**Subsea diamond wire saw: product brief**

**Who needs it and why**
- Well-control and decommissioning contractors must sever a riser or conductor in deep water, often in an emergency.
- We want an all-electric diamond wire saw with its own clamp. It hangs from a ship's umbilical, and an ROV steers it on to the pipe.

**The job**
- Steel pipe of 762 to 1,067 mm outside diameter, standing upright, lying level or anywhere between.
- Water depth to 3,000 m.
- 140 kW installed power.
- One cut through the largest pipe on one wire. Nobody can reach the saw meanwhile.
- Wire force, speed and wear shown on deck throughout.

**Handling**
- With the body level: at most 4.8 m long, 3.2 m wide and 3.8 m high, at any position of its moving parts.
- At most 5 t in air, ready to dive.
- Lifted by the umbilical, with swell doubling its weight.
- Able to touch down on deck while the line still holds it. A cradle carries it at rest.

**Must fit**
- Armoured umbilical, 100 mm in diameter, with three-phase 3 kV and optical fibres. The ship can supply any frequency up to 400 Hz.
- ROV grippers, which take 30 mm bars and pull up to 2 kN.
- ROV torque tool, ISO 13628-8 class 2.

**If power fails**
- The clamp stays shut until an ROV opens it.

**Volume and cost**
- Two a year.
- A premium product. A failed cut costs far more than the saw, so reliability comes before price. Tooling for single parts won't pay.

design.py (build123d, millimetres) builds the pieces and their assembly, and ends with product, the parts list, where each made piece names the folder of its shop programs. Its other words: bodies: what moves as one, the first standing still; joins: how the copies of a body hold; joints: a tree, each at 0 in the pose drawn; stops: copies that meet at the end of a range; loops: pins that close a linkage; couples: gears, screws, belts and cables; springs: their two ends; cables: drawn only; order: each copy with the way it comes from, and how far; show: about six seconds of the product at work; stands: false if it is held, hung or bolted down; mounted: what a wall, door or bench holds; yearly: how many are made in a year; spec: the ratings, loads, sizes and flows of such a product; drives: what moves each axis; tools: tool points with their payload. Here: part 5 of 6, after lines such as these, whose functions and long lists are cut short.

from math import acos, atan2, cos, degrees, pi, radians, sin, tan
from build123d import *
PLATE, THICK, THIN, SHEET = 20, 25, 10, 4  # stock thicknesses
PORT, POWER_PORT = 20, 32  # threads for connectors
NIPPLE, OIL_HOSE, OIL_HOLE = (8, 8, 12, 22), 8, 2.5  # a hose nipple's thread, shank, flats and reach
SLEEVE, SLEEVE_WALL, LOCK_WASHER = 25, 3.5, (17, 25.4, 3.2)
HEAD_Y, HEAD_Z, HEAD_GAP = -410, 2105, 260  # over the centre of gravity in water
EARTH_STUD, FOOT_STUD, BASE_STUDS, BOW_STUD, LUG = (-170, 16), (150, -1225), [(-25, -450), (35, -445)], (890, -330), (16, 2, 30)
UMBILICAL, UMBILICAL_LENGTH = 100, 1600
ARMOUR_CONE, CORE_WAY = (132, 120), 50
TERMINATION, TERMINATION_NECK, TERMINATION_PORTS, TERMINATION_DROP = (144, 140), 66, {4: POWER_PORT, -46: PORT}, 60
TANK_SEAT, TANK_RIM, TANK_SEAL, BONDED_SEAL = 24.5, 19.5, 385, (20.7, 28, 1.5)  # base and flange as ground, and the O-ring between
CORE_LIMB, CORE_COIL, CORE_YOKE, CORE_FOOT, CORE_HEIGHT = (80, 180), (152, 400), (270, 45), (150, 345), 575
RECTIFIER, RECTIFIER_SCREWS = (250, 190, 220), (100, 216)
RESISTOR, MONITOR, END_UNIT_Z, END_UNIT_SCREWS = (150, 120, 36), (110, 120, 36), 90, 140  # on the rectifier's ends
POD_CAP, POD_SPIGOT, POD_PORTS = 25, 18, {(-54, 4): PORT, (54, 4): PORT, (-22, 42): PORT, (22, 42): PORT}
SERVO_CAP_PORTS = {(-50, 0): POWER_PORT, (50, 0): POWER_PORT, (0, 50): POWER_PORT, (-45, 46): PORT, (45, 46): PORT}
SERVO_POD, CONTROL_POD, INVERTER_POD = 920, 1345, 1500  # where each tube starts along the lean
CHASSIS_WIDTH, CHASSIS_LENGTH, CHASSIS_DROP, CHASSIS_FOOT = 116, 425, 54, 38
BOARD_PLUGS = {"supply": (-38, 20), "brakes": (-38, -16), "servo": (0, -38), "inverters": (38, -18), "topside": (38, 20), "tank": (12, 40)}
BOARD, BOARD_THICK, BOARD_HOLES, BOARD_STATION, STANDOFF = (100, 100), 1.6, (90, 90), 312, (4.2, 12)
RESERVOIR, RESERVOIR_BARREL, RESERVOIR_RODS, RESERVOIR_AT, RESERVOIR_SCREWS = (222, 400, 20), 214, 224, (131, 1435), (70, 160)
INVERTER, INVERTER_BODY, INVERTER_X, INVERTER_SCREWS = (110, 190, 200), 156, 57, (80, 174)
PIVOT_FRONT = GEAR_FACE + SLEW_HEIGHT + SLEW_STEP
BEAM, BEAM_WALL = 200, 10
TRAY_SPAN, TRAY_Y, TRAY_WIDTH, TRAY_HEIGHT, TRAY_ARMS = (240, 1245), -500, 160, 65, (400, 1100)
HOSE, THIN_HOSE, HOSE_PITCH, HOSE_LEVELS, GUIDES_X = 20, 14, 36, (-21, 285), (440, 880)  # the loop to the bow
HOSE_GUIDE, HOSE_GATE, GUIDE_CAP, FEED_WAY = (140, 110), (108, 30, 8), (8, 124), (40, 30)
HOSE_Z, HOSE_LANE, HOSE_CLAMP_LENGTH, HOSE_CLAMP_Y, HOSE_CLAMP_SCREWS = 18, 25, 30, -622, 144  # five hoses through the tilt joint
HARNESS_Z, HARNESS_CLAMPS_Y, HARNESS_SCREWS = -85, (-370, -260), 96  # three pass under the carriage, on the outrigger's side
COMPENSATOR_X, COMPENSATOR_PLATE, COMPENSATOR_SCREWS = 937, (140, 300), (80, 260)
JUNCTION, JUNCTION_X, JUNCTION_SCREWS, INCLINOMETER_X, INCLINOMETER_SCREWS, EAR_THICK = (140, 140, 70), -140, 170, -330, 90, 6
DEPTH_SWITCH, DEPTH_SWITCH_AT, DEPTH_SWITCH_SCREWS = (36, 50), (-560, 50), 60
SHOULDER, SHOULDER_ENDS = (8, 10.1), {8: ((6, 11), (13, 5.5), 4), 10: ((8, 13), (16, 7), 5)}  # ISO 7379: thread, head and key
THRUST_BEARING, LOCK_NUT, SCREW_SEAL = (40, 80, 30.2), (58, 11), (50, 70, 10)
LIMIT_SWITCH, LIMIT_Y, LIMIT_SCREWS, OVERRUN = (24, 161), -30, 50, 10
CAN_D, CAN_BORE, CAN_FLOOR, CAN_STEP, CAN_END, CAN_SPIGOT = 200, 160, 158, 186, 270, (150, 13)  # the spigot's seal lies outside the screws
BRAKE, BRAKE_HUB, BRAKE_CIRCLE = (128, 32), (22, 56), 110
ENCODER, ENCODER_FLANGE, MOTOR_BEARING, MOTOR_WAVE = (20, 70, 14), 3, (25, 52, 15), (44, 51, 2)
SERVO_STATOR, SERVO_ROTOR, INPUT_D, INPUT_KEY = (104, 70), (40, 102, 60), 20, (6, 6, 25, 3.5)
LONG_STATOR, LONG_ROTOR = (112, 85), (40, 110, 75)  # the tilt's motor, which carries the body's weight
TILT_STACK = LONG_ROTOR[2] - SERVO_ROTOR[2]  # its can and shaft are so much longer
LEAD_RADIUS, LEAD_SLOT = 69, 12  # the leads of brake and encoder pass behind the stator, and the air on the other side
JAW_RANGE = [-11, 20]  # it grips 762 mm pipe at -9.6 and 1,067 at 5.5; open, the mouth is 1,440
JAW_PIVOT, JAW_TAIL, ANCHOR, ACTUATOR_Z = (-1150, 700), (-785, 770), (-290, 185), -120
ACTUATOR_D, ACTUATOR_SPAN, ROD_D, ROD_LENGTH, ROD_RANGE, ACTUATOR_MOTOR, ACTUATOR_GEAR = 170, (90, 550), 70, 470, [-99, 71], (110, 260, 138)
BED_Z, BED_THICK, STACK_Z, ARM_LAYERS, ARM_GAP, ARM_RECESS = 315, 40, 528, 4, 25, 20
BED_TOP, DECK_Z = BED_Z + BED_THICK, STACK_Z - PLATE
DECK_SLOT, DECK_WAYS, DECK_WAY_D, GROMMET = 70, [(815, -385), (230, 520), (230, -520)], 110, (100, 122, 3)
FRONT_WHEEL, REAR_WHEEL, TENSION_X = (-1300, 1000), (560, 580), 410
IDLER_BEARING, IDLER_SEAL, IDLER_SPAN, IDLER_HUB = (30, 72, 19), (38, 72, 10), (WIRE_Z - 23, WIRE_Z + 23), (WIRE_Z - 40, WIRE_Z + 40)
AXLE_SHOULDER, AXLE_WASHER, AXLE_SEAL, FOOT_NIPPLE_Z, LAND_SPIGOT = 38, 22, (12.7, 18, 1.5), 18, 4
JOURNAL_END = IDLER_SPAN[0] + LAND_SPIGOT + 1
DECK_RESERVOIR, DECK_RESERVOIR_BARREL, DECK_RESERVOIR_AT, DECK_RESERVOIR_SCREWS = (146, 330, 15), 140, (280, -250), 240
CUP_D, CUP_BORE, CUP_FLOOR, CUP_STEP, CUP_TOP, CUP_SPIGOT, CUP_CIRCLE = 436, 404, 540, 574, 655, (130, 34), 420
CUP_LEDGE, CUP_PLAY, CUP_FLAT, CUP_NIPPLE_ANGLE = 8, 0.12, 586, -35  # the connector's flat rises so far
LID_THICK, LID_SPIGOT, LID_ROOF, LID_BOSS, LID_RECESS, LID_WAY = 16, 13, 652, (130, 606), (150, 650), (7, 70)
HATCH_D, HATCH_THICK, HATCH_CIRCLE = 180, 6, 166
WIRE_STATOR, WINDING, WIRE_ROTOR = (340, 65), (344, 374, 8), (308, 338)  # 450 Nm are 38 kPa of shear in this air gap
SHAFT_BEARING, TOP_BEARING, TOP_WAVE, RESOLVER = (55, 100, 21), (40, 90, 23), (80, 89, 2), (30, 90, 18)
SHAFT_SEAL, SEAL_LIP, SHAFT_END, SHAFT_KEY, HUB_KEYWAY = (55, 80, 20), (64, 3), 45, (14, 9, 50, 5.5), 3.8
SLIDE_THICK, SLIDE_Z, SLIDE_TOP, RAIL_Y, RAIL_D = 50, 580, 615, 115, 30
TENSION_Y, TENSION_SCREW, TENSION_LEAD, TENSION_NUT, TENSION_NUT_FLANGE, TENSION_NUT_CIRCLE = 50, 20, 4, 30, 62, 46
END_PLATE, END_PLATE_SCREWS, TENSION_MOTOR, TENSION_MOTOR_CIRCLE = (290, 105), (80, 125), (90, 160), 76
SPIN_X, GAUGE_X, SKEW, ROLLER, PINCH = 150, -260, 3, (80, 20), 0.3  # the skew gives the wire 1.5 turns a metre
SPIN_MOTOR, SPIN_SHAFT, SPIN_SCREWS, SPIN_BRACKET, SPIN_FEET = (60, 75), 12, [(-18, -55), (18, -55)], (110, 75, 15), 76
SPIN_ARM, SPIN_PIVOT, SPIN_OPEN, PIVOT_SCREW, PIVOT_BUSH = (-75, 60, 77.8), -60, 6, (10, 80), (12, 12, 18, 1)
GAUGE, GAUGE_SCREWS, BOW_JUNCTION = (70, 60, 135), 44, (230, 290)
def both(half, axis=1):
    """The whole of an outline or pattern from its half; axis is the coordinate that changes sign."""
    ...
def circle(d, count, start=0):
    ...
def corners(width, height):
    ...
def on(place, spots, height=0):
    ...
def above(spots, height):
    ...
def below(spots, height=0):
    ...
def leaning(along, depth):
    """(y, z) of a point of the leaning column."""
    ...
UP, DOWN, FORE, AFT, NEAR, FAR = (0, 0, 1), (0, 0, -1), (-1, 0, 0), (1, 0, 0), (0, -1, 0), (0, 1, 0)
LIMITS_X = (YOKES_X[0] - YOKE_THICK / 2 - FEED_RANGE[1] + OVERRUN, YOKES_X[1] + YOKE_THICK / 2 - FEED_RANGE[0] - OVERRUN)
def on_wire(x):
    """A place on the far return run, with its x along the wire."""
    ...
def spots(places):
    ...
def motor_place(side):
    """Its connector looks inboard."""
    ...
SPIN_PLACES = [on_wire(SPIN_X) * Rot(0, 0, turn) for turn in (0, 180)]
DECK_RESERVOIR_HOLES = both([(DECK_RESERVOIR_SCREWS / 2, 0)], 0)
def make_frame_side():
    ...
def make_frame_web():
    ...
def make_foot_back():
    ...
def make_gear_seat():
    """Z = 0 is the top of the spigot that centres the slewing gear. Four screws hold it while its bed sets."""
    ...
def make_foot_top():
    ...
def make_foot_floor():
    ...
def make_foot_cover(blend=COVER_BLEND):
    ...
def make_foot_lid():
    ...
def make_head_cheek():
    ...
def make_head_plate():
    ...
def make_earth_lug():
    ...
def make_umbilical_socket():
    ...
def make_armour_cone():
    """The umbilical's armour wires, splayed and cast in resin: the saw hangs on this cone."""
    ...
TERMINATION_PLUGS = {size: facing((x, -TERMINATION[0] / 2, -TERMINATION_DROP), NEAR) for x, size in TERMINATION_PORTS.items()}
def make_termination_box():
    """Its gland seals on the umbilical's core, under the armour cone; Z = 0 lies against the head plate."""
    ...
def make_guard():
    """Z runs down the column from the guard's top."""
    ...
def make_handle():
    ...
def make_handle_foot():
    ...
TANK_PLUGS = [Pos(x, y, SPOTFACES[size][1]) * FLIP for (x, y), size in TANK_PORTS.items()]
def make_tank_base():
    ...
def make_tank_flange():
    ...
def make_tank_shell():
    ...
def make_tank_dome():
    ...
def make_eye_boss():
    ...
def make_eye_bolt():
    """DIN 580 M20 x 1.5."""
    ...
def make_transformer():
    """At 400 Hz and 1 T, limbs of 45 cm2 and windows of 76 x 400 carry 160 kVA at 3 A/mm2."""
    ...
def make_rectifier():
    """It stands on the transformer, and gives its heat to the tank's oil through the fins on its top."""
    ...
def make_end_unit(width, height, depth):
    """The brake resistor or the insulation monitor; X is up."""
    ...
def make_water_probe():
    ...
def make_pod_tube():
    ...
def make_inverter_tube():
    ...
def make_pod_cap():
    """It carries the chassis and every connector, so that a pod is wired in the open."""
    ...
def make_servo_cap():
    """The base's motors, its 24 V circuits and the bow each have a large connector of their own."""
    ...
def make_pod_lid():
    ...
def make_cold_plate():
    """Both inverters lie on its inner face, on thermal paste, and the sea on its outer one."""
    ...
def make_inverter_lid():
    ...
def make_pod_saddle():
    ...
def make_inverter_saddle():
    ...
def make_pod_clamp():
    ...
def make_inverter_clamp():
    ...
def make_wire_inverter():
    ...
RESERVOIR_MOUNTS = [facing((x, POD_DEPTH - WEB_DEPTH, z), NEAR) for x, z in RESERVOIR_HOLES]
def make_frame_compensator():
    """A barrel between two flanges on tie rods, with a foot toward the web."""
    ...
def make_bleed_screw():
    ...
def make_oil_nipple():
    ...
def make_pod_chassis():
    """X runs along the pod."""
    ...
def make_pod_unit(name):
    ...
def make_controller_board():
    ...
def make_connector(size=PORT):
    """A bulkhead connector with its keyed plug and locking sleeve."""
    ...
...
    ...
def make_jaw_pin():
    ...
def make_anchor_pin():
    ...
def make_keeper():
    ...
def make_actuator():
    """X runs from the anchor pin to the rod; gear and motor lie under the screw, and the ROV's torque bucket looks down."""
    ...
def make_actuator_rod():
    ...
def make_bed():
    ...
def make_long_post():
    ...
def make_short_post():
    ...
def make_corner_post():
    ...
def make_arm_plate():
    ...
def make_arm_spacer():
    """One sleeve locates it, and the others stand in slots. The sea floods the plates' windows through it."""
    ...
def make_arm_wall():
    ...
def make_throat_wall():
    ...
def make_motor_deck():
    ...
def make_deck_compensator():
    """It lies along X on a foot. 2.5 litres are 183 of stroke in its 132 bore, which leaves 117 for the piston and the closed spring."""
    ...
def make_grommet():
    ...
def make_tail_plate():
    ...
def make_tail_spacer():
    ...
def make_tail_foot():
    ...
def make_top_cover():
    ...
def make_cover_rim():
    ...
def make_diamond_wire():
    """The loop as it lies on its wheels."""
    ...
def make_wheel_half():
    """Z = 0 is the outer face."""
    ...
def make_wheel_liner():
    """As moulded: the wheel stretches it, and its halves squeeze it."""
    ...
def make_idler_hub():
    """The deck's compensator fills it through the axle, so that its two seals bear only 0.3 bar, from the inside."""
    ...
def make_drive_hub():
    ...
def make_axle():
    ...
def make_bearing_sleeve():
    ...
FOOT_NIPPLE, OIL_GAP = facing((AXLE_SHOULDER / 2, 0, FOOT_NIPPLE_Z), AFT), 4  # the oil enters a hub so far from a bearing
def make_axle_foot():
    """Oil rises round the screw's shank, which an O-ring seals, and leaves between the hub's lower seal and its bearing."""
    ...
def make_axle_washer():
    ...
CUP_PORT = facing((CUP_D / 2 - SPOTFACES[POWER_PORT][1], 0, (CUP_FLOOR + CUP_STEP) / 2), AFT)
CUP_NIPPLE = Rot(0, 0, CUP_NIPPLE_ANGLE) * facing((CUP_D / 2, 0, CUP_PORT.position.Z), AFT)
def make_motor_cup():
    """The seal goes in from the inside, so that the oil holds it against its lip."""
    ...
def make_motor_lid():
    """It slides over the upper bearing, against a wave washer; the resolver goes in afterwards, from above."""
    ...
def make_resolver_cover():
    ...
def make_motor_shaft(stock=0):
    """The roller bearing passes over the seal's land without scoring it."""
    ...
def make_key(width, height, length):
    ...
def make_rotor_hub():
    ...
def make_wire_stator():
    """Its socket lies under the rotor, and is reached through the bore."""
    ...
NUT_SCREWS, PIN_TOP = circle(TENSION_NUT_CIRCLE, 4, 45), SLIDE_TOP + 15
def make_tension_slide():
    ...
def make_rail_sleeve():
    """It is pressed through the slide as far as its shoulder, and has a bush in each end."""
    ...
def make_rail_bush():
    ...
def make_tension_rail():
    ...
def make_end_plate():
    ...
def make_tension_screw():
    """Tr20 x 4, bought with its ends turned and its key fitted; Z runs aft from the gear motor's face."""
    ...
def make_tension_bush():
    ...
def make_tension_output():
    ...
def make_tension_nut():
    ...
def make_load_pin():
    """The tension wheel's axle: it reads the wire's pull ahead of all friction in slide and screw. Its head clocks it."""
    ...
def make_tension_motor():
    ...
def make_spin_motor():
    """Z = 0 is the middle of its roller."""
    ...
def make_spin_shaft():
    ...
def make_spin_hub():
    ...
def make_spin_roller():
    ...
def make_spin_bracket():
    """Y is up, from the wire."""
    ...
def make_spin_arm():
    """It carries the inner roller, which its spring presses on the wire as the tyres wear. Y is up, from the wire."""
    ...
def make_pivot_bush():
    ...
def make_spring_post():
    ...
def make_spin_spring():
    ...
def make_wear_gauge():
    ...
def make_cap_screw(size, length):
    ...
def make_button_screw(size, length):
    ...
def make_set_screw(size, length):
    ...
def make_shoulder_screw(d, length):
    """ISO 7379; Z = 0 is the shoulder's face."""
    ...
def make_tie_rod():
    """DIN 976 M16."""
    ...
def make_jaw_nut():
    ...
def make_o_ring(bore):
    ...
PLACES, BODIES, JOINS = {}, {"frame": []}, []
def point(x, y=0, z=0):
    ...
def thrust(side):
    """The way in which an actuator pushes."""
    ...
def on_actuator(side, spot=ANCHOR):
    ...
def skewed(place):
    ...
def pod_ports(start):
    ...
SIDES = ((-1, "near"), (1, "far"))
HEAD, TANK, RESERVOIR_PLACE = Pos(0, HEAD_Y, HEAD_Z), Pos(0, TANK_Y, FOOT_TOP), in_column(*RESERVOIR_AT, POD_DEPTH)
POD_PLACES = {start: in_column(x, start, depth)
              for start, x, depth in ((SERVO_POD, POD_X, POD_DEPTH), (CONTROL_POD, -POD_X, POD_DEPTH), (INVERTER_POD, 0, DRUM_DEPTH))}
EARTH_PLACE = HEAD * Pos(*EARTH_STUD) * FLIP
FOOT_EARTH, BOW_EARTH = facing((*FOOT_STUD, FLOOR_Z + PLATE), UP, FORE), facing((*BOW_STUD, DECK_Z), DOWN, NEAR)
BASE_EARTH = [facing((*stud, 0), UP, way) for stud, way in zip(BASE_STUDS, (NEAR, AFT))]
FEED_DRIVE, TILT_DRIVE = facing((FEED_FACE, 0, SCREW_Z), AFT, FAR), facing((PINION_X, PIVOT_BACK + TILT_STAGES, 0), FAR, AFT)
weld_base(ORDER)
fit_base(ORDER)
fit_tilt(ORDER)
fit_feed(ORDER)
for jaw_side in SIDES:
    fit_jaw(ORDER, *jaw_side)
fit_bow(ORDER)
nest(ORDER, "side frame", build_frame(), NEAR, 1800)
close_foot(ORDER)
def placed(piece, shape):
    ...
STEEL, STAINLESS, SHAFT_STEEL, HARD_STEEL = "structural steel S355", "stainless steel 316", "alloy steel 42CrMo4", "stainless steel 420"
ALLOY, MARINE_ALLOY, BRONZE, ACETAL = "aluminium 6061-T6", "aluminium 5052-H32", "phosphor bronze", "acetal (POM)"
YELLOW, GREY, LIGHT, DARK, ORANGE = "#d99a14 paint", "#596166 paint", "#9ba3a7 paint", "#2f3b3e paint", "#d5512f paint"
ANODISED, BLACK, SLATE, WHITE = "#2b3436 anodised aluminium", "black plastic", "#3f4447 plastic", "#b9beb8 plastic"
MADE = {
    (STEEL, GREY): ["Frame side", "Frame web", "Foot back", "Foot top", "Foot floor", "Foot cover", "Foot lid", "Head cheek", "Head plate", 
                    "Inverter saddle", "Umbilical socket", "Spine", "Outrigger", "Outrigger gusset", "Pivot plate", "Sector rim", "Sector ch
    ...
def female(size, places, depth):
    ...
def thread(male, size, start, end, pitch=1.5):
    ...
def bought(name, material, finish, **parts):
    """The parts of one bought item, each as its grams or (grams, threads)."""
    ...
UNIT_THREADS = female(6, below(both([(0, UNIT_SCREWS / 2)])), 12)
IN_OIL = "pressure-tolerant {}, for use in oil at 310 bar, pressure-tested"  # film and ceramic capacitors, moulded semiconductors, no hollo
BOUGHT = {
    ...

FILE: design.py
    **bought(IN_OIL.format("four-axis servo drive 1,000 V, 1,200 V at most, 5 A and 8 A peak an axis, with an enable for each"), "aluminium",
             "aluminium", Servo_drive=(2200, UNIT_THREADS)),
    **bought(IN_OIL.format("power supply 690 V to 24 V, 240 W"), "aluminium", "aluminium", Power_supply=(900, UNIT_THREADS)),
    **bought(IN_OIL.format("fibre multiplexer 24 V, 5 W, with solid-potted optics"), "aluminium", BLACK, Multiplexer=(180, UNIT_THREADS)),
    **bought("oil-filled junction box with terminals, glands and bleed valve", "aluminium", ANODISED, Junction_box=2200),
    **bought("subsea inclinometer 24 V, 1 W", STAINLESS, "stainless steel", Inclinometer=700),
    **bought("subsea pressure switch 24 V, 2 A, two contacts that close at 1 bar over the air, for 310 bar", STAINLESS, "stainless steel", Depth_switch=400),
    **bought("subsea inductive limit switch 24 V, 0.3 W, factor 1, range 8 mm on aluminium, on a foot", STAINLESS, "stainless steel", Limit_switch=450),
    **bought("water-in-oil probe M10, 24 V, 0.1 W", STAINLESS, "stainless steel", Water_probe=(40, thread(True, 10, 0, -10))),
    **bought("subsea load pin 15 kN, 24 V, 0.5 W, with an oil way", "stainless steel 17-4 PH", "stainless steel",
             Load_pin=(1700, female(12, below([(0, 0)], JOURNAL_END), 20))),
    **bought("subsea inductive fork gauge 24 V, 2 W", ACETAL, BLACK, Wear_gauge=(900, female(8, below(both([(GAUGE_SCREWS / 2, 0)], 0)), 24))),
    **bought("spring-loaded oil compensator, 8 litres, with level sensor, fill and relief valves", "aluminium", DARK,
             Compensator=(16000, female(10, above(corners(*COMPENSATOR_SCREWS), 0), 18))),
    **bought("spring-loaded oil compensator, 7 litres, with level sensor, fill and relief valves", "aluminium", ANODISED,
             Frame_compensator=(14000, female(8, RESERVOIR_MOUNTS, 16))),
    **bought("spring-loaded oil compensator, 2.5 litres, with level sensor, three outlets, fill and relief valves", "aluminium", ANODISED,
             Deck_compensator=(5000, female(8, below(DECK_RESERVOIR_HOLES), 18))),
    **bought("bolt-on aluminium anode, 1 kg", "aluminium", "aluminium", Anode=1000),
}


def hinge(name, on_body, at, axis=UP, **more):
    return {"name": name, "type": "hinge", "on": on_body, "moves": name, "at": point(*at), "axis": list(axis), **more}


def through_unit(follows, drive, ratio, *between):
    return {"follows": follows, "drive": drive, "ratio": ratio, "between": list(between), "unit": True}


def by_wire(follows, liner):
    return {"follows": follows, "drive": "wire", "between": [f"Wheel liner-{liner}", "Wheel liner-4"], "belt": "Diamond wire-1"}


def jaw_joints(side, name):
    at = lambda spot: (spot[0], side * spot[1], ACTUATOR_Z)
    return [hinge(f"{name} jaw", "base", at(JAW_PIVOT), (0, 0, -side), range=JAW_RANGE), hinge(f"{name} actuator", "base", at(ANCHOR), range=[-8, 8]),
            {"name": f"{name} rod", "type": "slide", "on": f"{name} actuator", "moves": f"{name} rod", "at": point(*at(JAW_TAIL)), "axis": thrust(side),
             "range": ROD_RANGE}]


def cable(d, finish, *runs):
    """Each run is a body and its corners, which are rounded at 3.2 diameters; between two runs the cable flexes."""
    through = []
    for body, *path in runs:
        path = [Vector(p) for p in path]
        ways = [(b - a).normalized() for a, b in zip(path, path[1:])]
        stops = [(path[0], ways[0])]
        for corner, a, b in zip(path[1:], ways, ways[1:]):
            back = 3.2 * d * tan(radians(a.get_angle(b)) / 2)
            stops += [(corner - a * back, a), (corner + b * back, b)] * (back > 0.1)
        through += [[body, point(*spot), [round(v, 4) for v in way]] for spot, way in stops + [(path[-1], ways[-1])]]
    return {"d": d, "finish": finish, "through": through}


def within(place, *points):
    return [(place * Pos(*p)).position for p in points]


def plug(place, reach):
    """From a connector's plug straight out."""
    return within(place, (0, 0, 45), (0, 0, 45 + reach))


def lug(place, reach):
    return within(place, (LUG[2], 0, 4.5), (LUG[2] + reach, 0, 4.5))


def column(*points):
    """Points given as (x, along the lean, depth)."""
    return [(x, *leaning(station, depth)) for x, station, depth in points]


def through_foot(side, way, lane):
    """From behind the tank, through a notch of the foot, to a lane on the tilt axis."""
    (start, depth), (x, y, knee), (turn, z) = FOOT_WAYS[way]
    return [*column((side * start, 560, depth)), *[(side * x, *spot) for spot in ((y, 600), (y, knee), (turn, z))],
            (lane * HOSE_LANE, turn, HOSE_Z), (lane * HOSE_LANE, -1320, HOSE_Z)]


def to_bow(x, lane):
    """The runs over the base and under the bow, with the rolling loop between them."""
    y, (low, high) = TRAY_Y + lane * HOSE_PITCH, HOSE_LEVELS
    return (["base", (x, PIVOT_FRONT, HOSE_Z), (x, y, HOSE_Z), (140, y, HOSE_Z), (260, y, low), (LOOP_X, y, low)],
            ["base", *[(LOOP_X + (high - low) / 2, y, (high + low) / 2 + z) for z in (-1, 1)]],
            ["bow", (LOOP_X, y, high), (GUIDES_X[1] - 75, y, high), (*RISERS[lane], 440)])


def from_inverter(side):
    """From the cold plate through the web's window."""
    return [*plug(INVERTER_PORTS[side < 0], 60), *column((side * 110, 1220, 320), (side * 110, 900, 315), (side * 110, 780, 245),
                                                         (150 if side > 0 else -215, 670, 245))]


def bow_hose(start, side, way, lane, *end):
    """Lane is the one in the tray."""
    foot = through_foot(side, way, 1 - lane)
    *base, bow = to_bow(foot[-1][0], lane)
    return cable(HOSE, HOSE_GREY, ["frame", *start, *foot], *base, bow + list(end))


def under_carriage(k):
    """Through the clamps on the outrigger's side, 75 or more under the yokes, and up into the junction box; k counts from the top."""
    x, z, box = -BEAM / 2 - HOSE_Z, HARNESS_Z + (1 - k) * HOSE_LANE, JUNCTION_X + (1 - k) * 28
    return [(x, -420 - 20 * k, z), (x, -215 + 12 * k, z), (box, -145 + 14 * k, 30), (box, -BOX, 30)]


def base_hose(start, way, k):
    x = -(k + 1) * HOSE_LANE
    return cable(HOSE, HOSE_GREY, ["frame", *start, *through_foot(-1, way, -k - 1)],
                 ["base", (x, PIVOT_FRONT, HOSE_Z), (x, -535 - 40 * k, HOSE_Z), (-128, -475 - 45 * k, HOSE_Z), *under_carriage(k)])


def bow_earth():
    """Tied beside the inner hose."""
    y, (low, high) = TRAY_Y + HOSE_PITCH + 13.2, HOSE_LEVELS
    return cable(6, EARTH, ["base", *lug(BASE_EARTH[1], 50), (200, y, low), (LOOP_X, y, low)],
                 ["base", *[(LOOP_X + (high - low) / 2, y, (high + low) / 2 + z) for z in (-1, 1)]],
                 ["bow", (LOOP_X, y, high), (GUIDES_X[1] - 25, y, high), (BOW_STUD[0], BOW_STUD[1] - 70, 340), *lug(BOW_EARTH, 40)[::-1]])


def in_pod(start, d, *points):
    return cable(d, LEAD, ["frame", *within(POD_PLACES[start], *points)])


def in_tank(d, *points):
    return cable(d, LEAD, ["frame", *within(TANK, *points)])


def to_tank(port, side, lane):
    """Down beside the tank, through a notch of the foot, and up into a connector."""
    (x, y, top), reach = (((208, -1239, 900), 85), ((232, -1272, 990), 46))[lane]
    *end, turn = plug(TANK * TANK_PLUGS[port], reach)
    return [(side * x, y, top), (side * x, y, turn.Z), turn, *end]


def to_board(name, height, *start):
    """Along the control pod and down on to one of the board's plugs."""
    x, _, z = ON_BOARD[name]
    return in_pod(CONTROL_POD, 4, *start, (start[-1][0], height, z), *[(x, height, z)] * (start[-1][0] != x), ON_BOARD[name])


def in_servo_drive(place, longer=0):
    """From the connector to stator, brake and encoder."""
    z, inner, seat, over = CAN_PORT.position.Z, CAN_PORT.position.Y + 15, BRAKE_SEAT + longer, ENCODER_SEAT + longer + 9
    return [cable(d, LEAD, ["base", *within(place, *points)]) for d, points in (
        (4.5, [(0, inner, z - 4), (0, -60, z - 4), (0, -60, CAN_STEP)]),
        (3, [(-3, inner, z + 2), (-3, -LEAD_RADIUS, z + 2), (-3, -LEAD_RADIUS, seat + 10), (-3, -BRAKE[0] / 2, seat + 18)]),
        (3, [(3, inner, z + 2), (3, -LEAD_RADIUS, z + 2), (3, -LEAD_RADIUS, over), (3, -ENCODER[1] / 2, over)]))]


def in_wire_motor(place):
    """From the connector to stator and resolver."""
    z, inner, back, under, over = CUP_PORT.position.Z, CUP_PORT.position.X - 15, CUP_BORE / 2 - CUP_LEDGE - 2, LID_ROOF - 2, LID_RECESS[1] + 4.5
    return [cable(d, LEAD, ["bow", *within(place, *points)]) for d, points in (
        (20, [(inner, 0, z - 3), (WINDING[0] / 2 + 2, 0, z - 3)]),
        (2.5, [(inner, 0, z + 11), (back, 0, z + 11), (back, 0, under), (HATCH_D / 2 + 30, 0, under), (HATCH_D / 2 + 10, 0, under - 14),
               (LID_WAY[1], 0, under - 14), (LID_WAY[1], 0, over), (RESOLVER[1] / 2, 0, over)]))]

def jaw_cable(side, name):
    """Along the spine, and down ahead of the anchor into the actuator's motor."""
    (motor, _, drop), x = ACTUATOR_MOTOR, ACTUATOR_SPAN[0] + ACTUATOR_GEAR / 2
    return cable(12, HOSE_BLACK, ["base", (JUNCTION_X - BOX, side * 50, 8), (-480, side * 50, 8), (-480, side * 150, 8), (-480, side * 150, -90)],
                 [f"{name} actuator", *within(on_actuator(side), *[(x, side * (motor / 2 + y), -drop) for y in (25, 0)])])


def oil_hose(body, nipple_place, reach, *points):
    """Through the points on to a nipple."""
    return cable(OIL_HOSE, HOSE_BLACK, [body, *points, *within(nipple_place, (0, 0, NIPPLE[3] + reach), (0, 0, NIPPLE[3]))])


def idler_hose(side, *start):
    """Down through the deck and along the bed, tied to the posts."""
    z, foot = BED_TOP + OIL_HOSE / 2 + 0.5, Pos(FRONT_WHEEL[0], side * FRONT_WHEEL[1], BED_TOP)
    return oil_hose("bow", foot * FOOT_NIPPLE, 30, *start, *[(x, side * y, z) for x, y in ((230, 490), (135, 680), (-437, 872), (-762, 1010), (-1150, 1000))])


def spin_cable(place, side, x, reach, carrier):
    path = within(skewed(place), (side * reach, 0, -60), (side * (SPIN_MOTOR[0] / 2 + 30), 0, -60), (side * SPIN_MOTOR[0] / 2, 0, -60))
    return cable(8, HOSE_BLACK, ["bow", (x, BOX_Y + BOX, 563), (x, 520, 563), (x, 520, 400), (x + 50, 760, 400), (Vector(x + 50, 760, 400) + path[0]) / 2],
                 [carrier, *path[1:]])


HOSE_BLACK, HOSE_GREY, HOSE_YELLOW, LEAD, EARTH = "black rubber", "#6b7275 rubber", "#c9a53a rubber", "black plastic", "#9db82a plastic"
LOOP_X, SEAT_Z = 1110, HEAD_Z + THICK + ARMOUR_CONE[1]
SERVO_PORTS, CONTROL_PORTS, INVERTER_PORTS = (pod_ports(start) for start in POD_PLACES)
LOW_PIN, BOARD_TOP = 15 - POD_CAP, STANDOFF[1] - CHASSIS_DROP + BOARD_THICK + 10
ON_BOARD = {name: (y, BOARD_TOP, POD_SPIGOT + BOARD_STATION + x) for name, (x, y) in BOARD_PLUGS.items()}
RISERS = dict(zip((-1, 1, 0), spots(on(Pos(*DECK_WAYS[0]), circle(64, 3, -90)))))  # where the three hoses pass the deck
(BOX_X, BOX_Y), BOX = BOW_JUNCTION, JUNCTION[0] / 2
BOX_FRONT, BOX_REAR, END_UNIT_TOP = JUNCTION_X - BOX, JUNCTION_X + BOX, TANK_SEAT + CORE_HEIGHT + END_UNIT_Z + RESISTOR[1] / 2
DECK_RESERVOIR_Z, DECK_RESERVOIR_SIDES = STACK_Z + DECK_RESERVOIR[0] / 2 + 2, [DECK_RESERVOIR_AT[1] + side * DECK_RESERVOIR[0] / 2 for side in (1, -1)]
FOOT_WAYS = [((150, 245), (200, -1210, 130), (-1400, HOSE_Z)), ((215, 245), (230, -1210, 130), (-1470, HOSE_Z)), ((232, 190), (232, -1238, 165), (-1435, 60))]

# Supply rails
#   3 kV three-phase, 400 Hz, 31 A: umbilical > termination box > green hose > transformer
#   690 V three-phase, 134 A, floating: transformer > rectifier with the main contactor, both in the tank
#   690 V, 1 A: rectifier's fused outlet ahead of the contactor > thin hose > power supply, so that the board runs while the contactor is open
#   DC link, 930 V loaded and 976 idle, 150 A, fused: rectifier > thick black hose > both wire inverters; 20 A from there > both servo drives
#       At 1,100 V the rectifier's chopper feeds the brake resistor: 0.9 kW while the jaws are tilted down, 15 kJ when the wire stops
#   24 V, 8 A: power supply > controller board, multiplexer, brakes, sensors, insulation monitor
# The board's plugs, no two of which are alike
#   J2 and J3 > link to the servo pod, 12 cores: both brakes, stop rail, 24 V, four sensors, and the drives' bus to both servo drives
#   J5 > hose to the inverter pod, 4 cores: stop rail, and the drives' bus to both inverters
#   J7 > thin hose to the tank, 6 cores beside the 690 V: contactor, 24 V, water probe, insulation monitor, the electrics' oil level
#   J6, 4 cores and their screen > multiplexer > fibre connector > yellow hose > fibre connector on the termination box
# Loads
#   wire motors (55 A, 85 A peak) and their resolvers: one inverter and one hose each, with 160 A plugs at both ends
#   tilt and feed motors (3.3 A, 5 A peak), jaw actuators (4 A): lower servo drive > motor hose, 13 cores > junction box on the spine
#   their encoders and stroke sensors, the feed's limit switches: lower servo drive > signal hose, 26 cores > the same box
#   tilt and feed brakes (1.25 A), inclinometer, the base's oil level: link > terminals of the lower servo drive > signal hose
#   depth switch: one contact in the tilt brake's lead, in the box on the spine; the other > signal hose > the tilt axis's enable at the lower servo drive
#   tension motor (0.6 A, 1 A peak) with its encoder, spin motors (1.3 A, 2.6 A peak), the bow's oil level:
#       upper servo drive > bow harness, 10 + 10 cores > junction box on the deck
#   load pin, wear gauge: link > terminals of the servo drives > bow harness
#   earth: umbilical > termination box > stud on the head plate; bonding wires frame > base > bow; a core in every hose to each housing
# Oil: three fillings, each drawn in under vacuum, bled, and kept 0.3 bar over the sea. The pods' connectors for the five long hoses are shut,
#   so that no shaft seal lies between the sea and the electrics; each of these hoses is filled from its other end
#   termination box, tank and pods: 96 litres, which shrink and swell by 5.2, on the frame's compensator
#   tilt and feed drives, jaw actuators, thrust housing, junction box on the spine: 16 litres, which do so by 1.1, on the compensator under the base
#   wire motors, idler hubs, tension and spin motors, junction box on the deck: 20 litres, which do so by 1.4, on the deck's compensator
# Heat at full power: the inverters' 2.2 kW pass the cold plate into the sea (46 K); the oil takes 3.5 kW from transformer and rectifier
#   to the tank's wall (35 K), and 0.1 kW from the servo drives to their tube (5 K). Each wire motor loses 1.6 kW in its copper, 0.5 in its iron
#   and 2 in its oil, which the rotor sweeps over winding, cup and lid: the cup stands 15 K over the sea, the winding 55
# Stop
#   the deck's stop button and insulation monitor open the 3 kV breaker, and by the fibre drop the board's relay, which opens the main contactor,
#   blocks all drives and lets both brakes fall in. The encoders keep their count; an ROV's torque tool opens the jaws without power
#   the tank's insulation monitor watches the 690 V side and the DC link: under 100 kohm its contact opens the main contactor, and the board
#   has the deck's breaker opened
CABLES = [
    cable(UMBILICAL, "#d63a1e plastic", ["frame", (0, HEAD_Y, SEAT_Z), (0, HEAD_Y, SEAT_Z + UMBILICAL_LENGTH)]),
    cable(CORE_WAY - 2, LEAD, ["frame", (0, HEAD_Y, SEAT_Z), (0, HEAD_Y, HEAD_Z + THICK - 1)]),
    cable(6, EARTH, ["frame", *within(HEAD * Pos(0, EARTH_STUD[1]), (-TERMINATION[0] / 2, 0, -36), (-95, 0, -36)), *lug(EARTH_PLACE, 12)[::-1]]),

    # Down the frame: supply, fibre, the compensator's oil, auxiliary supply, DC link, buses
    cable(26, "#2f8a4a rubber", ["frame", plug(HEAD * TERMINATION_PLUGS[POWER_PORT], 0)[0],
                                 *column((4, 1760, 30), (4, 1620, 30), (-45, 1420, 30), (-45, 1020, 30), (-60, 860, 115)), (-180, -1175, 1050), *to_tank(0, -1, 0)]),
    cable(14, HOSE_YELLOW, ["frame", *plug(HEAD * TERMINATION_PLUGS[PORT], 50), *column((-60, 1900, 200), (-90, 1900, 30), (-90, 1000, 30)),
                            *plug(CONTROL_PORTS[2], 275)[::-1]]),
    cable(14, HOSE_YELLOW, ["frame", *within(RESERVOIR_PLACE, (0, 0, RESERVOIR[1]), (0, 0, RESERVOIR[1] + 90)),
                            *column((50, 1925, 30), (50, 1580, 30), (-16, 1340, 30), (-16, 930, 30), (90, 870, 55)), (215, -1205, 1150), *to_tank(2, 1, 1)]),
    cable(14, HOSE_BLACK, ["frame", *plug(CONTROL_PORTS[1], 225), *column((-228, 850, 161)), *to_tank(3, -1, 1)]),
    cable(26, HOSE_BLACK, ["frame", *plug(INVERTER_PORTS[2], 80), *column((-20, 1170, 320), (-20, 890, 320), (-20, 735, 185), (170, 680, 120)), *to_tank(1, 1, 0)]),
    cable(14, HOSE_BLACK, ["frame", *plug(INVERTER_PORTS[3], 70), *column((58, 1200, 298), (58, 1130, 298), (180, 1020, 298), (180, 880, 298), (222, 795, 205)),
                           *plug(SERVO_PORTS[3], 55)[::-1]]),
    cable(8, HOSE_BLACK, ["frame", *plug(INVERTER_PORTS[4], 70), *column((-160, 1160, 305), (-160, 890, 305)), *plug(CONTROL_PORTS[3], 385)[::-1]]),
    cable(14, HOSE_BLACK, ["frame", *plug(CONTROL_PORTS[0], 475), *plug(SERVO_PORTS[4], 50)[::-1]]),

    # Tank: primary, secondary, DC link, auxiliary outlet, water probe, oil level, brake resistor, insulation monitor
    in_tank(20, (-45, 0, 18), (-45, 0, 95)),
    in_tank(16, (0, -152, 545), (0, -152, 720), (0, -RECTIFIER[1] / 2, 720)),
    in_tank(16, (45, 0, 18), (45, 0, 70), (143, -82, 70), (143, -82, 530), (60, -155, 630), (60, -155, 720), (60, -RECTIFIER[1] / 2, 720)),
    in_tank(8, (0, 54, 17), (0, 54, 60), (0, 165, 60), (0, 165, 640), (0, RECTIFIER[1] / 2, 690)),
    in_tank(3, (0, 0, TANK_SEAT + 20), (0, 0, 58), (-3, 46, 58), (-3, 46, 17)),
    in_tank(3, (4, -46, 17), (4, -46, 30), (20, 0, 30), (4, 46, 30), (4, 46, 17)),
    *[in_tank(6, (side * 146, 40, END_UNIT_TOP), (side * 146, 40, END_UNIT_TOP + 21), (side * RECTIFIER[0] / 2, 40, END_UNIT_TOP + 21)) for side in (1, -1)],
    in_tank(3, (-143, -40, END_UNIT_TOP - MONITOR[1]), (-143, -40, 610), (-143, -82, 540), (-143, -82, 65), (-20, -25, 65), (-7, 51, 65), (-7, 51, 17)),

    # Inverter pod: motor leads, DC link, its branch to the servo pod, bus
    *[in_pod(INVERTER_POD, d, (side * x, y, LOW_PIN), (side * x, y, z), (side * end, INVERTER_BODY / 2 * y / abs(y), z))
      for d, x, y, z, end in ((13, 35, 120, 90, 35), (13, 8, -122, 90, 20), (8, 58, -114, 60, 58)) for side in (-1, 1)],
    in_pod(INVERTER_POD, 4, *[(x, y, 190) for x, y in both([(20, INVERTER_BODY / 2), (20, 100)], 0)]),

    # Servo pod: bow harness, the base's motors, its signals, DC link, link from the board; DC link and bus go on to the upper drive
    in_pod(SERVO_POD, 10, (-55, 0, LOW_PIN), (-55, 0, 22), (-62, 0, 55), (-62, 0, 270), (-53, 0, 310)),
    in_pod(SERVO_POD, 13, (50, 0, LOW_PIN), (50, 0, 25), (40, 0, 58)),
    *[in_pod(SERVO_POD, d, (x, y, LOW_PIN), (x, y, 26), (0.7 * x, 26, 58)) for (x, y), d in zip(list(SERVO_CAP_PORTS)[2:], (10, 8, 8))],
    *[in_pod(SERVO_POD, 6, (x, -10, 238), (x, -10, 248)) for x in (-15, 15)],

    # Control pod: auxiliary supply, 24 V, fibre, and the board's six plugs
    in_pod(CONTROL_POD, 5, (54, 0, LOW_PIN), (54, 0, 35), (40, 0, 73)),
    in_pod(CONTROL_POD, 4, (30, 0, 223), (30, 0, 405), (30, -15, 405)),
    in_pod(CONTROL_POD, 4, (-22, 42, LOW_PIN), (-22, 42, 425), (-22, -15, 425)),
    to_board("supply", 0, (20, 0, 223)),
    to_board("topside", 5, (20, -15, 412), (20, 5, 412)),
    to_board("brakes", 0, (-54, 0, LOW_PIN), (-54, 0, 30), (-60, 0, 55)),
    to_board("servo", 8, (-54, 8, LOW_PIN), (-54, 8, 30), (-66, 8, 55)),
    to_board("inverters", 30, (22, 42, LOW_PIN), (22, 42, 250), (10, 30, 300)),
    to_board("tank", 16, (54, 8, LOW_PIN), (54, 8, 35), (68, 16, 60)),

    # Through the tilt joint: the wire motors' hoses, the bow harness, the base's signal and motor hoses, and the bonding wires
    bow_hose(from_inverter(1), 1, 0, -1, (*RISERS[-1], 600), (800, -240, 600), *plug(motor_place(-1) * CUP_PORT, 80)[::-1]),
    bow_hose(from_inverter(-1), -1, 1, 1, (*RISERS[1], 655), (760, 240, 655), *plug(motor_place(1) * CUP_PORT, 80)[::-1]),
    bow_hose([*plug(SERVO_PORTS[0], 60), *column((215, 660, 245))], 1, 1, 0, (*RISERS[0], 655), (430, 200, 655), (400, BOX_Y, 563), (BOX_X + BOX, BOX_Y, 563)),
    base_hose([*plug(SERVO_PORTS[2], 60), *column((112, 665, 200), (-232, 640, 190))], 2, 0),
    base_hose([*plug(SERVO_PORTS[1], 60), *column((62, 665, 245), (-150, 645, 245))], 0, 1),
    cable(6, EARTH, ["frame", *lug(FOOT_EARTH, 55), (65, -1290, 55), (0, -1290, 55), (0, -1230, 55)],
          ["base", (0, PIVOT_FRONT, 55), (0, -590, 55), *lug(BASE_EARTH[0], 25)[::-1]]),
    bow_earth(),

    # From the junction box on the spine: tilt, feed, jaws, limit switches, inclinometer, depth switch; from the compensator: the box and the thrust housing
    cable(THIN_HOSE, HOSE_BLACK, ["base", *plug(TILT_DRIVE * CAN_PORT, 55), (-210, -620, 198), (-190, -560, -60), *under_carriage(2)]),
    cable(THIN_HOSE, HOSE_BLACK, ["base", (BOX_REAR, 0, FEED_WAY[1]), *plug(FEED_DRIVE * CAN_PORT, 65)[::-1]]),
    *[jaw_cable(*side) for side in SIDES],
    cable(6, HOSE_BLACK, ["base", (BOX_FRONT, -50, 24), (-880, -50, 24), (-930, LIMIT_Y, 24), (LIMITS_X[0] + LIMIT_SWITCH[0] / 2, LIMIT_Y, 24)]),
    cable(6, HOSE_BLACK, ["base", (BOX_REAR, LIMIT_Y, 24), (LIMITS_X[1] - LIMIT_SWITCH[0] / 2, LIMIT_Y, 24)]),
    cable(6, HOSE_BLACK, ["base", (BOX_FRONT, 0, 28), (INCLINOMETER_X + 32, 0, 28)]),
    cable(6, HOSE_BLACK, ["base", (BOX_FRONT, DEPTH_SWITCH_AT[1], 24), (DEPTH_SWITCH_AT[0] + DEPTH_SWITCH[0] / 2, DEPTH_SWITCH_AT[1], 24)]),
    cable(12, HOSE_BLACK, ["base", (BOX_REAR, 50, 8), (980, 50, 8), (COMPENSATOR_X + 60, 190, 8), (COMPENSATOR_X, 190, -320), (COMPENSATOR_X, 115, -320)]),
    oil_hose("base", FEED_DRIVE * THRUST_NIPPLE, 35, *within(Pos(COMPENSATOR_X, 0, -320) * Rot(0, 0, 29), (115, 0, 0), (250, 0, 0))),
    *in_servo_drive(TILT_DRIVE, TILT_STACK), *in_servo_drive(FEED_DRIVE),

    # From the junction box on the deck: tension motor, load pin, spin motors, wear gauge
    cable(10, HOSE_BLACK, ["bow", (BOX_X + BOX, 250, 540), (400, 190, 540), (800, 190, 540), (850, 160, SLIDE_Z),
                           (850, TENSION_Y + TENSION_MOTOR[0] / 2, SLIDE_Z)]),
    cable(6, HOSE_BLACK, ["bow", (260, BOX_Y - BOX, 585), (260, 190, 585), (300, 150, PIN_TOP), (TENSION_X + 150, 150, PIN_TOP)],
          ["tension slide", (TENSION_X + 150, 0, PIN_TOP), (TENSION_X + 12, 0, PIN_TOP)]),
    spin_cable(SPIN_PLACES[0], 1, 255, 170, "bow"), spin_cable(SPIN_PLACES[1], -1, 230, 130, "spin arm"),
    cable(6, HOSE_BLACK, ["bow", (205, BOX_Y + BOX, 563), (205, 520, 563), (205, 520, 385), (190, 715, 385),
                          *within(on_wire(GAUGE_X), (0, -120, -75), (0, -GAUGE[1] / 2, -75))]),
    *in_wire_motor(motor_place(-1)), *in_wire_motor(motor_place(1)),

    # From the deck's compensator: the box, and the near motor and idler; from the box: the far ones. The load pin's hose feeds the tension wheel
    cable(OIL_HOSE, HOSE_BLACK, ["bow", (125, DECK_RESERVOIR_SIDES[0], DECK_RESERVOIR_Z), (125, 250, 570), (BOX_X - BOX, 250, 570)]),
    oil_hose("bow", motor_place(-1) * CUP_NIPPLE, 40, *[(x, DECK_RESERVOIR_AT[1], DECK_RESERVOIR_Z) for x in (DECK_RESERVOIR_AT[0] + DECK_RESERVOIR[1] / 2, 500)],
             (700, -300, 610)),
    oil_hose("bow", motor_place(1) * CUP_NIPPLE, 30, (BOX_X + BOX, 335, 557), (360, 335, 557)),
    idler_hose(-1, (230, DECK_RESERVOIR_SIDES[1], DECK_RESERVOIR_Z), (230, -490, DECK_RESERVOIR_Z)),
    idler_hose(1, (230, BOX_Y + BOX, 543), (230, 490, 543)),
]


if __name__ == "__main__":
    assembly = Compound(children=[
        *placed("Spine", make_spine()),  # Spine
        *placed("Front bulkhead", make_front_bulkhead()),  # Front bulkhead
        *placed("Outrigger", make_outrigger()),  # Outrigger
        *placed("Rear bulkhead", make_rear_bulkhead()),  # Rear bulkhead
        *placed("Compensator plate", make_compensator_plate()),  # Compensator plate
        *placed("Tray arm", make_tray_arm()),  # Tray arm
        *placed("Anchor pad", make_anchor_pad()),  # Anchor pad
        *placed("Anchor lug", make_anchor_lug()),  # Anchor lug
        *placed("Outrigger flange", make_outrigger_flange()),  # Outrigger flange
        *placed("Pivot plate", make_pivot_plate()),  # Pivot plate
        *placed("Sector rim", make_sector_rim()),  # Sector rim
        *placed("Sector cheek", make_sector_cheek()),  # Sector cheek
        *placed("Sector pin", make_sector_pin()),  # Sector pin
        *placed("Outrigger gusset", make_outrigger_gusset()),  # Outrigger gusset
        *placed("Clamp plate", make_clamp_plate()),  # Clamp plate
        *placed("Seat plate", make_seat_plate()),  # Seat plate
        *placed("Pivot boss", make_pivot_boss()),  # Pivot boss
        *placed("Leg", make_leg()),  # Leg
        *placed("Leg gusset", make_leg_gusset()),  # Leg gusset
        *placed("Leg shoe", make_leg_shoe()),  # Leg shoe
        *placed("Jaw bush", make_jaw_bush()),  # Jaw bush
        *placed("Grip plate", make_grip_plate()),  # Grip plate
        *placed("Compensator", make_compensator()),  # Compensator
        *placed("Anode", make_anode()),  # Anode
        *placed("Junction box", make_junction_box()),  # Junction box
        *placed("Inclinometer", make_inclinometer()),  # Inclinometer
        *placed("Depth switch", make_depth_switch()),  # Depth switch
        *placed("Limit switch", make_limit_switch()),  # Limit switch
        *placed("Earth lug", make_earth_lug()),  # Earth lug
        *placed("Hose clamp", make_hose_clamp()),  # Hose clamp
        *placed("Harness clamp", make_harness_clamp()),  # Harness clamp
        *placed("Guide cap", make_guide_cap()),  # Guide cap
        *placed("Hose tray", make_hose_tray()),  # Hose tray
        *placed("Tray guide", make_tray_guide()),  # Tray guide
        *placed("Yoke", make_yoke()),  # Yoke
        *placed("Guide bush", make_guide_bush()),  # Guide bush
        *placed("Shoulder screw", make_shoulder_screw(*SHOULDER)),  # Shoulder screw
        *placed("Guide tube", make_guide_tube()),  # Guide tube
        *placed("Guide plug", make_guide_plug()),  # Guide plug
        *placed("Guide shim", make_guide_shim()),  # Guide shim
        *placed("Front stop", make_front_stop()),  # Front stop
        *placed("Rear stop", make_rear_stop()),  # Rear stop
        *placed("Screw bush", make_screw_bush()),  # Screw bush
        *placed("Feed screw", make_feed_screw()),  # Feed screw
        *placed("Feed nut", make_feed_nut()),  # Feed nut
        *placed("Thrust housing", make_thrust_housing()),  # Thrust housing
        *placed("Screw seal", make_ring(*SCREW_SEAL)),  # Screw seal
        *placed("Thrust bearing outer", make_outer_ring(*THRUST_BEARING)),  # Thrust bearing outer
        *placed("Thrust bearing inner", make_inner_ring(*THRUST_BEARING)),  # Thrust bearing inner
        *placed("Lock nut", make_lock_nut()),  # Lock nut
        *placed("Thrust ring", make_thrust_ring()),  # Thrust ring
        *placed("Feed gearbox", make_feed_gearbox()),  # Feed gearbox
        *placed("Feed output", make_feed_output()),  # Feed output
        *placed("Feed input", make_gearbox_input()),  # Feed input
        *placed("Drive can", make_drive_can()),  # Drive can
        *placed("Connector", make_connector()),  # Connector
        *placed("Servo stator", make_servo_stator(*SERVO_STATOR)),  # Servo stator
        *placed("Drive shaft", make_drive_shaft()),  # Drive shaft
        *placed("Servo rotor", make_ring(*SERVO_ROTOR)),  # Servo rotor
        *placed("Motor bearing outer", make_outer_ring(*MOTOR_BEARING)),  # Motor bearing outer
        *placed("Motor bearing inner", make_inner_ring(*MOTOR_BEARING)),  # Motor bearing inner
        *placed("Input key", make_key(*INPUT_KEY[:3])),  # Input key
        *placed("End shield", make_end_shield()),  # End shield
        *placed("Motor wave washer", make_ring(*MOTOR_WAVE)),  # Motor wave washer
        *placed("Brake", make_brake()),  # Brake
        *placed("Brake hub", make_ring(*BRAKE_HUB, BRAKE[1] - 2, 1)),  # Brake hub
        *placed("Encoder stator", make_encoder_stator()),  # Encoder stator
        *placed("Encoder rotor", make_inner_ring(*ENCODER)),  # Encoder rotor
        *placed("Drive cap", make_drive_cap()),  # Drive cap
        *placed("Bleed screw", make_bleed_screw()),  # Bleed screw
        *placed("Oil nipple", make_oil_nipple()),  # Oil nipple
        *placed("Actuator", make_actuator()),  # Actuator
        *placed("Actuator rod", make_actuator_rod()),  # Actuator rod
        *placed("Anchor pin", make_anchor_pin()),  # Anchor pin
        *placed("Keeper", make_keeper()),  # Keeper
        *placed("Lock washer", make_ring(*LOCK_WASHER)),  # Lock washer
        *placed("Jaw plate", make_jaw_plate()),  # Jaw plate
        *placed("Grip carrier", make_grip_carrier()),  # Grip carrier
        *placed("Jaw tip", make_jaw_tip()),  # Jaw tip
        *placed("Jaw cheek", make_jaw_cheek()),  # Jaw cheek
        *placed("Jaw bumper", make_jaw_bumper()),  # Jaw bumper
        *placed("Jaw pillar", make_jaw_pillar()),  # Jaw pillar
        *placed("Jaw spacer", make_jaw_spacer()),  # Jaw spacer
        *placed("Jaw slat", make_jaw_slat()),  # Jaw slat
        *placed("Jaw infill", make_jaw_infill()),  # Jaw infill
        *placed("Tie rod", make_tie_rod()),  # Tie rod
        *placed("Jaw nut", make_jaw_nut()),  # Jaw nut
        *placed("Jaw pin", make_jaw_pin()),  # Jaw pin
        *placed("Bed", make_bed()),  # Bed
        *placed("Long post", make_long_post()),  # Long post
        *placed("Short post", make_short_post()),  # Short post
        *placed("Spin bracket", make_spin_bracket()),  # Spin bracket
        *placed("Spin motor", make_spin_motor()),  # Spin motor
        *placed("Spin shaft", make_spin_shaft()),  # Spin shaft
        *placed("Spin hub", make_spin_hub()),  # Spin hub
        *placed("Spin roller", make_spin_roller()),  # Spin roller
        *placed("Spin arm", make_spin_arm()),  # Spin arm
        *placed("Pivot bush", make_pivot_bush()),  # Pivot bush
        *placed("Pivot screw", make_shoulder_screw(*PIVOT_SCREW)),  # Pivot screw
        *placed("Spin spring", make_spin_spring()),  # Spin spring
        *placed("Spring post", make_spring_post()),  # Spring post
        *placed("Wear gauge", make_wear_gauge()),  # Wear gauge
        *placed("Axle foot", make_axle_foot()),  # Axle foot
        *placed("Idler hub", make_idler_hub()),  # Idler hub
        *placed("Idler bearing outer", make_outer_ring(*IDLER_BEARING)),  # Idler bearing outer
        *placed("Idler bearing inner", make_inner_ring(*IDLER_BEARING)),  # Idler bearing inner
        *placed("Bearing sleeve", make_bearing_sleeve()),  # Bearing sleeve
        *placed("Idler seal", make_ring(*IDLER_SEAL)),  # Idler seal
        *placed("Wheel half", make_wheel_half()),  # Wheel half
        *placed("Wheel liner", make_wheel_liner()),  # Wheel liner
        *placed("Axle", make_axle()),  # Axle
        *placed("Motor deck", make_motor_deck()),  # Motor deck
        *placed("Grommet", make_grommet()),  # Grommet
        *placed("Deck compensator", make_deck_compensator()),  # Deck compensator
        *placed("Throat wall", make_throat_wall()),  # Throat wall
        *placed("Corner post", make_corner_post()),  # Corner post
        *placed("Hose hanger", make_hose_hanger()),  # Hose hanger
        *placed("Tension slide", make_tension_slide()),  # Tension slide
        *placed("Rail sleeve", make_rail_sleeve()),  # Rail sleeve
        *placed("Rail bush", make_rail_bush()),  # Rail bush
        *placed("Tension rail", make_tension_rail()),  # Tension rail
        *placed("End plate", make_end_plate()),  # End plate
        *placed("Tension bush", make_tension_bush()),  # Tension bush
        *placed("Tension screw", make_tension_screw()),  # Tension screw
        *placed("Tension nut", make_tension_nut()),  # Tension nut
        *placed("Tension motor", make_tension_motor()),  # Tension motor
        *placed("Tension output", make_tension_output()),  # Tension output
        *placed("Load pin", make_load_pin()),  # Load pin
        *placed("Axle washer", make_axle_washer()),  # Axle washer
        *placed("Axle seal", make_ring(*AXLE_SEAL)),  # Axle seal
        *placed("Motor cup", make_motor_cup()),  # Motor cup
        *placed("Power connector", make_connector(POWER_PORT)),  # Power connector
        *placed("Shaft seal", make_ring(*SHAFT_SEAL)),  # Shaft seal
        *placed("Wire stator", make_wire_stator()),  # Wire stator
        *placed("Motor shaft", make_motor_shaft()),  # Motor shaft
        *placed("Rotor hub", make_rotor_hub()),  # Rotor hub
        *placed("Wire rotor", make_ring(*WIRE_ROTOR, WIRE_STATOR[1])),  # Wire rotor
        *placed("Shaft bearing outer", make_outer_ring(*SHAFT_BEARING)),  # Shaft bearing outer
        *placed("Shaft bearing inner", make_inner_ring(*SHAFT_BEARING)),  # Shaft bearing inner
        *placed("Top bearing outer", make_top_bearing(outer=True)),  # Top bearing outer
        *placed("Top bearing inner", make_top_bearing(outer=False)),  # Top bearing inner
        *placed("Motor lid", make_motor_lid()),  # Motor lid
        *placed("Top wave washer", make_ring(*TOP_WAVE)),  # Top wave washer
        *placed("Resolver stator", make_outer_ring(*RESOLVER)),  # Resolver stator
        *placed("Resolver rotor", make_inner_ring(*RESOLVER)),  # Resolver rotor
        *placed("Resolver cover", make_resolver_cover()),  # Resolver cover
        *placed("Shaft key", make_key(*SHAFT_KEY[:3])),  # Shaft key
        *placed("Drive hub", make_drive_hub()),  # Drive hub
        *placed("Arm plate", make_arm_plate()),  # Arm plate
        *placed("Arm spacer", make_arm_spacer()),  # Arm spacer
        *placed("Spacer sleeve", make_spacer_sleeve()),  # Spacer sleeve
        *placed("Arm wall", make_arm_wall()),  # Arm wall
        *placed("Tail foot", make_tail_foot()),  # Tail foot
        *placed("Tail plate", make_tail_plate()),  # Tail plate
        *placed("Tail spacer", make_tail_spacer()),  # Tail spacer
        *placed("Diamond wire", make_diamond_wire()),  # Diamond wire
        *placed("Top cover", make_top_cover()),  # Top cover
        *placed("Cover rim", make_cover_rim()),  # Cover rim
        *placed("Tilt gearbox", make_tilt_gearbox()),  # Tilt gearbox
        *placed("Tilt output", make_tilt_output()),  # Tilt output
        *placed("Tilt input", make_gearbox_input()),  # Tilt input

        *placed("Long drive can", make_long_drive_can()),  # Long drive can
        *placed("Long servo stator", make_servo_stator(*LONG_STATOR)),  # Long servo stator
        *placed("Long drive shaft", make_long_drive_shaft()),  # Long drive shaft
        *placed("Long servo rotor", make_ring(*LONG_ROTOR)),  # Long servo rotor
        *placed("Pinion", make_pinion()),  # Pinion
        *placed("Slew gear", make_slew_gear()),  # Slew gear
        *placed("Slew race", make_slew_race()),  # Slew race
        *placed("Frame side", make_frame_side()),  # Frame side
        *placed("Frame web", make_frame_web()),  # Frame web
        *placed("Foot back", make_foot_back()),  # Foot back
        *placed("Gear seat", make_gear_seat()),  # Gear seat
        *placed("Foot top", make_foot_top()),  # Foot top
        *placed("Foot floor", make_foot_floor()),  # Foot floor
        *placed("Head cheek", make_head_cheek()),  # Head cheek
        *placed("Head plate", make_head_plate()),  # Head plate
        *placed("Pod saddle", make_pod_saddle()),  # Pod saddle
        *placed("Inverter saddle", make_inverter_saddle()),  # Inverter saddle
        *placed("Umbilical socket", make_umbilical_socket()),  # Umbilical socket
        *placed("Armour cone", make_armour_cone()),  # Armour cone
        *placed("Termination box", make_termination_box()),  # Termination box
        *placed("Supply connector", make_connector(POWER_PORT)),  # Supply connector
        *placed("Motor connector", make_connector(POWER_PORT)),  # Motor connector
        *placed("Signal connector", make_connector(POWER_PORT)),  # Signal connector
        *placed("Hybrid connector", make_connector(POWER_PORT)),  # Hybrid connector
        *placed("Fibre connector", make_connector()),  # Fibre connector
        *placed("Servo cap", make_servo_cap()),  # Servo cap
        *placed("Pod cap", make_pod_cap()),  # Pod cap
        *placed("Pod chassis", make_pod_chassis()),  # Pod chassis
        *placed("Servo drive", make_pod_unit("Servo drive")),  # Servo drive
        *placed("Pod tube", make_pod_tube()),  # Pod tube
        *placed("Pod lid", make_pod_lid()),  # Pod lid
        *placed("Pod clamp", make_pod_clamp()),  # Pod clamp
        *placed("Standoff", make_ring(3, *STANDOFF)),  # Standoff
        *placed("Controller board", make_controller_board()),  # Controller board
        *placed("Power supply", make_pod_unit("Power supply")),  # Power supply
        *placed("Multiplexer", make_pod_unit("Multiplexer")),  # Multiplexer
        *placed("Frame compensator", make_frame_compensator()),  # Frame compensator
        *placed("Cold plate", make_cold_plate()),  # Cold plate
        *placed("Wire inverter", make_wire_inverter()),  # Wire inverter
        *placed("Inverter tube", make_inverter_tube()),  # Inverter tube
        *placed("Inverter lid", make_inverter_lid()),  # Inverter lid
        *placed("Inverter clamp", make_inverter_clamp()),  # Inverter clamp
        *placed("Tank base", make_tank_base()),  # Tank base
        *placed("Water probe", make_water_probe()),  # Water probe
        *placed("Transformer", make_transformer()),  # Transformer
        *placed("Rectifier", make_rectifier()),  # Rectifier
        *placed("Brake resistor", make_end_unit(*RESISTOR)),  # Brake resistor
        *placed("Insulation monitor", make_end_unit(*MONITOR)),  # Insulation monitor
        *placed("Tank flange", make_tank_flange()),  # Tank flange
        *placed("Tank shell", make_tank_shell()),  # Tank shell
        *placed("Tank dome", make_tank_dome()),  # Tank dome
        *placed("Eye boss", make_eye_boss()),  # Eye boss
        *placed("Bonded seal", make_ring(*BONDED_SEAL)),  # Bonded seal
        *placed("Eye bolt", make_eye_bolt()),  # Eye bolt
        *placed("Guard", make_guard()),  # Guard
        *placed("Handle", make_handle()),  # Handle
        *placed("Handle foot", make_handle_foot()),  # Handle foot
        *placed("Foot cover", make_foot_cover()),  # Foot cover
        *placed("Foot lid", make_foot_lid()),  # Foot lid
        *placed("Button screw M6x12", make_button_screw(6, 12)),  # Button screw M6x12
        *placed("Button screw M6x16", make_button_screw(6, 16)),  # Button screw M6x16
        *placed("Button screw M8x20", make_button_screw(8, 20)),  # Button screw M8x20
        *placed("Button screw M8x25", make_button_screw(8, 25)),  # Button screw M8x25
        *placed("O-ring 12x4", make_o_ring(12)),  # O-ring 12x4
        *placed("O-ring 103x4", make_o_ring(103)),  # O-ring 103x4
        *placed("O-ring 143x4", make_o_ring(143)),  # O-ring 143x4
        *placed("O-ring 153x4", make_o_ring(153)),  # O-ring 153x4
        *placed("O-ring 157x4", make_o_ring(157)),  # O-ring 157x4
        *placed("O-ring 303x4", make_o_ring(303)),  # O-ring 303x4
        *placed("O-ring 381x4", make_o_ring(381)),  # O-ring 381x4
        *placed("O-ring 397x4", make_o_ring(397)),  # O-ring 397x4
        *placed("Screw M3x8", make_cap_screw(3, 8)),  # Screw M3x8
        *placed("Screw M6x20", make_cap_screw(6, 20)),  # Screw M6x20
        *placed("Screw M6x25", make_cap_screw(6, 25)),  # Screw M6x25
        *placed("Screw M6x30", make_cap_screw(6, 30)),  # Screw M6x30
        *placed("Screw M6x40", make_cap_screw(6, 40)),  # Screw M6x40
        *placed("Screw M6x50", make_cap_screw(6, 50)),  # Screw M6x50
        *placed("Screw M8x12", make_cap_screw(8, 12)),  # Screw M8x12
        *placed("Screw M8x16", make_cap_screw(8, 16)),  # Screw M8x16
        *placed("Screw M8x20", make_cap_screw(8, 20)),  # Screw M8x20
        *placed("Screw M8x25", make_cap_screw(8, 25)),  # Screw M8x25
        *placed("Screw M8x30", make_cap_screw(8, 30)),  # Screw M8x30
        *placed("Screw M8x35", make_cap_screw(8, 35)),  # Screw M8x35
        *placed("Screw M8x40", make_cap_screw(8, 40)),  # Screw M8x40
        *placed("Screw M8x45", make_cap_screw(8, 45)),  # Screw M8x45
        *placed("Screw M8x55", make_cap_screw(8, 55)),  # Screw M8x55
        *placed("Screw M8x60", make_cap_screw(8, 60)),  # Screw M8x60
        *placed("Screw M8x65", make_cap_screw(8, 65)),  # Screw M8x65
        *placed("Screw M8x100", make_cap_screw(8, 100)),  # Screw M8x100
        *placed("Screw M10x20", make_cap_screw(10, 20)),  # Screw M10x20
        *placed("Screw M10x25", make_cap_screw(10, 25)),  # Screw M10x25
        *placed("Screw M10x30", make_cap_screw(10, 30)),  # Screw M10x30
        *placed("Screw M10x35", make_cap_screw(10, 35)),  # Screw M10x35
        *placed("Screw M10x45", make_cap_screw(10, 45)),  # Screw M10x45
        *placed("Screw M10x50", make_cap_screw(10, 50)),  # Screw M10x50
        *placed("Screw M12x25", make_cap_screw(12, 25)),  # Screw M12x25
        *placed("Screw M12x45", make_cap_screw(12, 45)),  # Screw M12x45
        *placed("Screw M12x60", make_cap_screw(12, 60)),  # Screw M12x60
        *placed("Screw M12x140", make_cap_screw(12, 140)),  # Screw M12x140
        *placed("Screw M12x170", make_cap_screw(12, 170)),  # Screw M12x170
        *placed("Screw M16x35", make_cap_screw(16, 35)),  # Screw M16x35
        *placed("Screw M16x40", make_cap_screw(16, 40)),  # Screw M16x40
        *placed("Screw M16x50", make_cap_screw(16, 50)),  # Screw M16x50
        *placed("Screw M16x70", make_cap_screw(16, 70)),  # Screw M16x70
        *placed("Screw M16x140", make_cap_screw(16, 140)),  # Screw M16x140
        *placed("Screw M16x180", make_cap_screw(16, 180)),  # Screw M16x180
        *placed("Screw M16x200", make_cap_screw(16, 200)),  # Screw M16x200
        *placed("Set screw M8x16", make_set_screw(8, 16)),  # Set screw M8x16
    ])

product = {
    "name": "Subsea diamond wire saw",
    "yearly": 2,
    "pieces": {**{piece: {"folder": piece.lower().replace(" ", "_"), "material": material, "finish": finish} for (material, finish),
                  names in MADE.items() for piece in names}, **BOUGHT},
    "bodies": BODIES,
    "joins": JOINS,
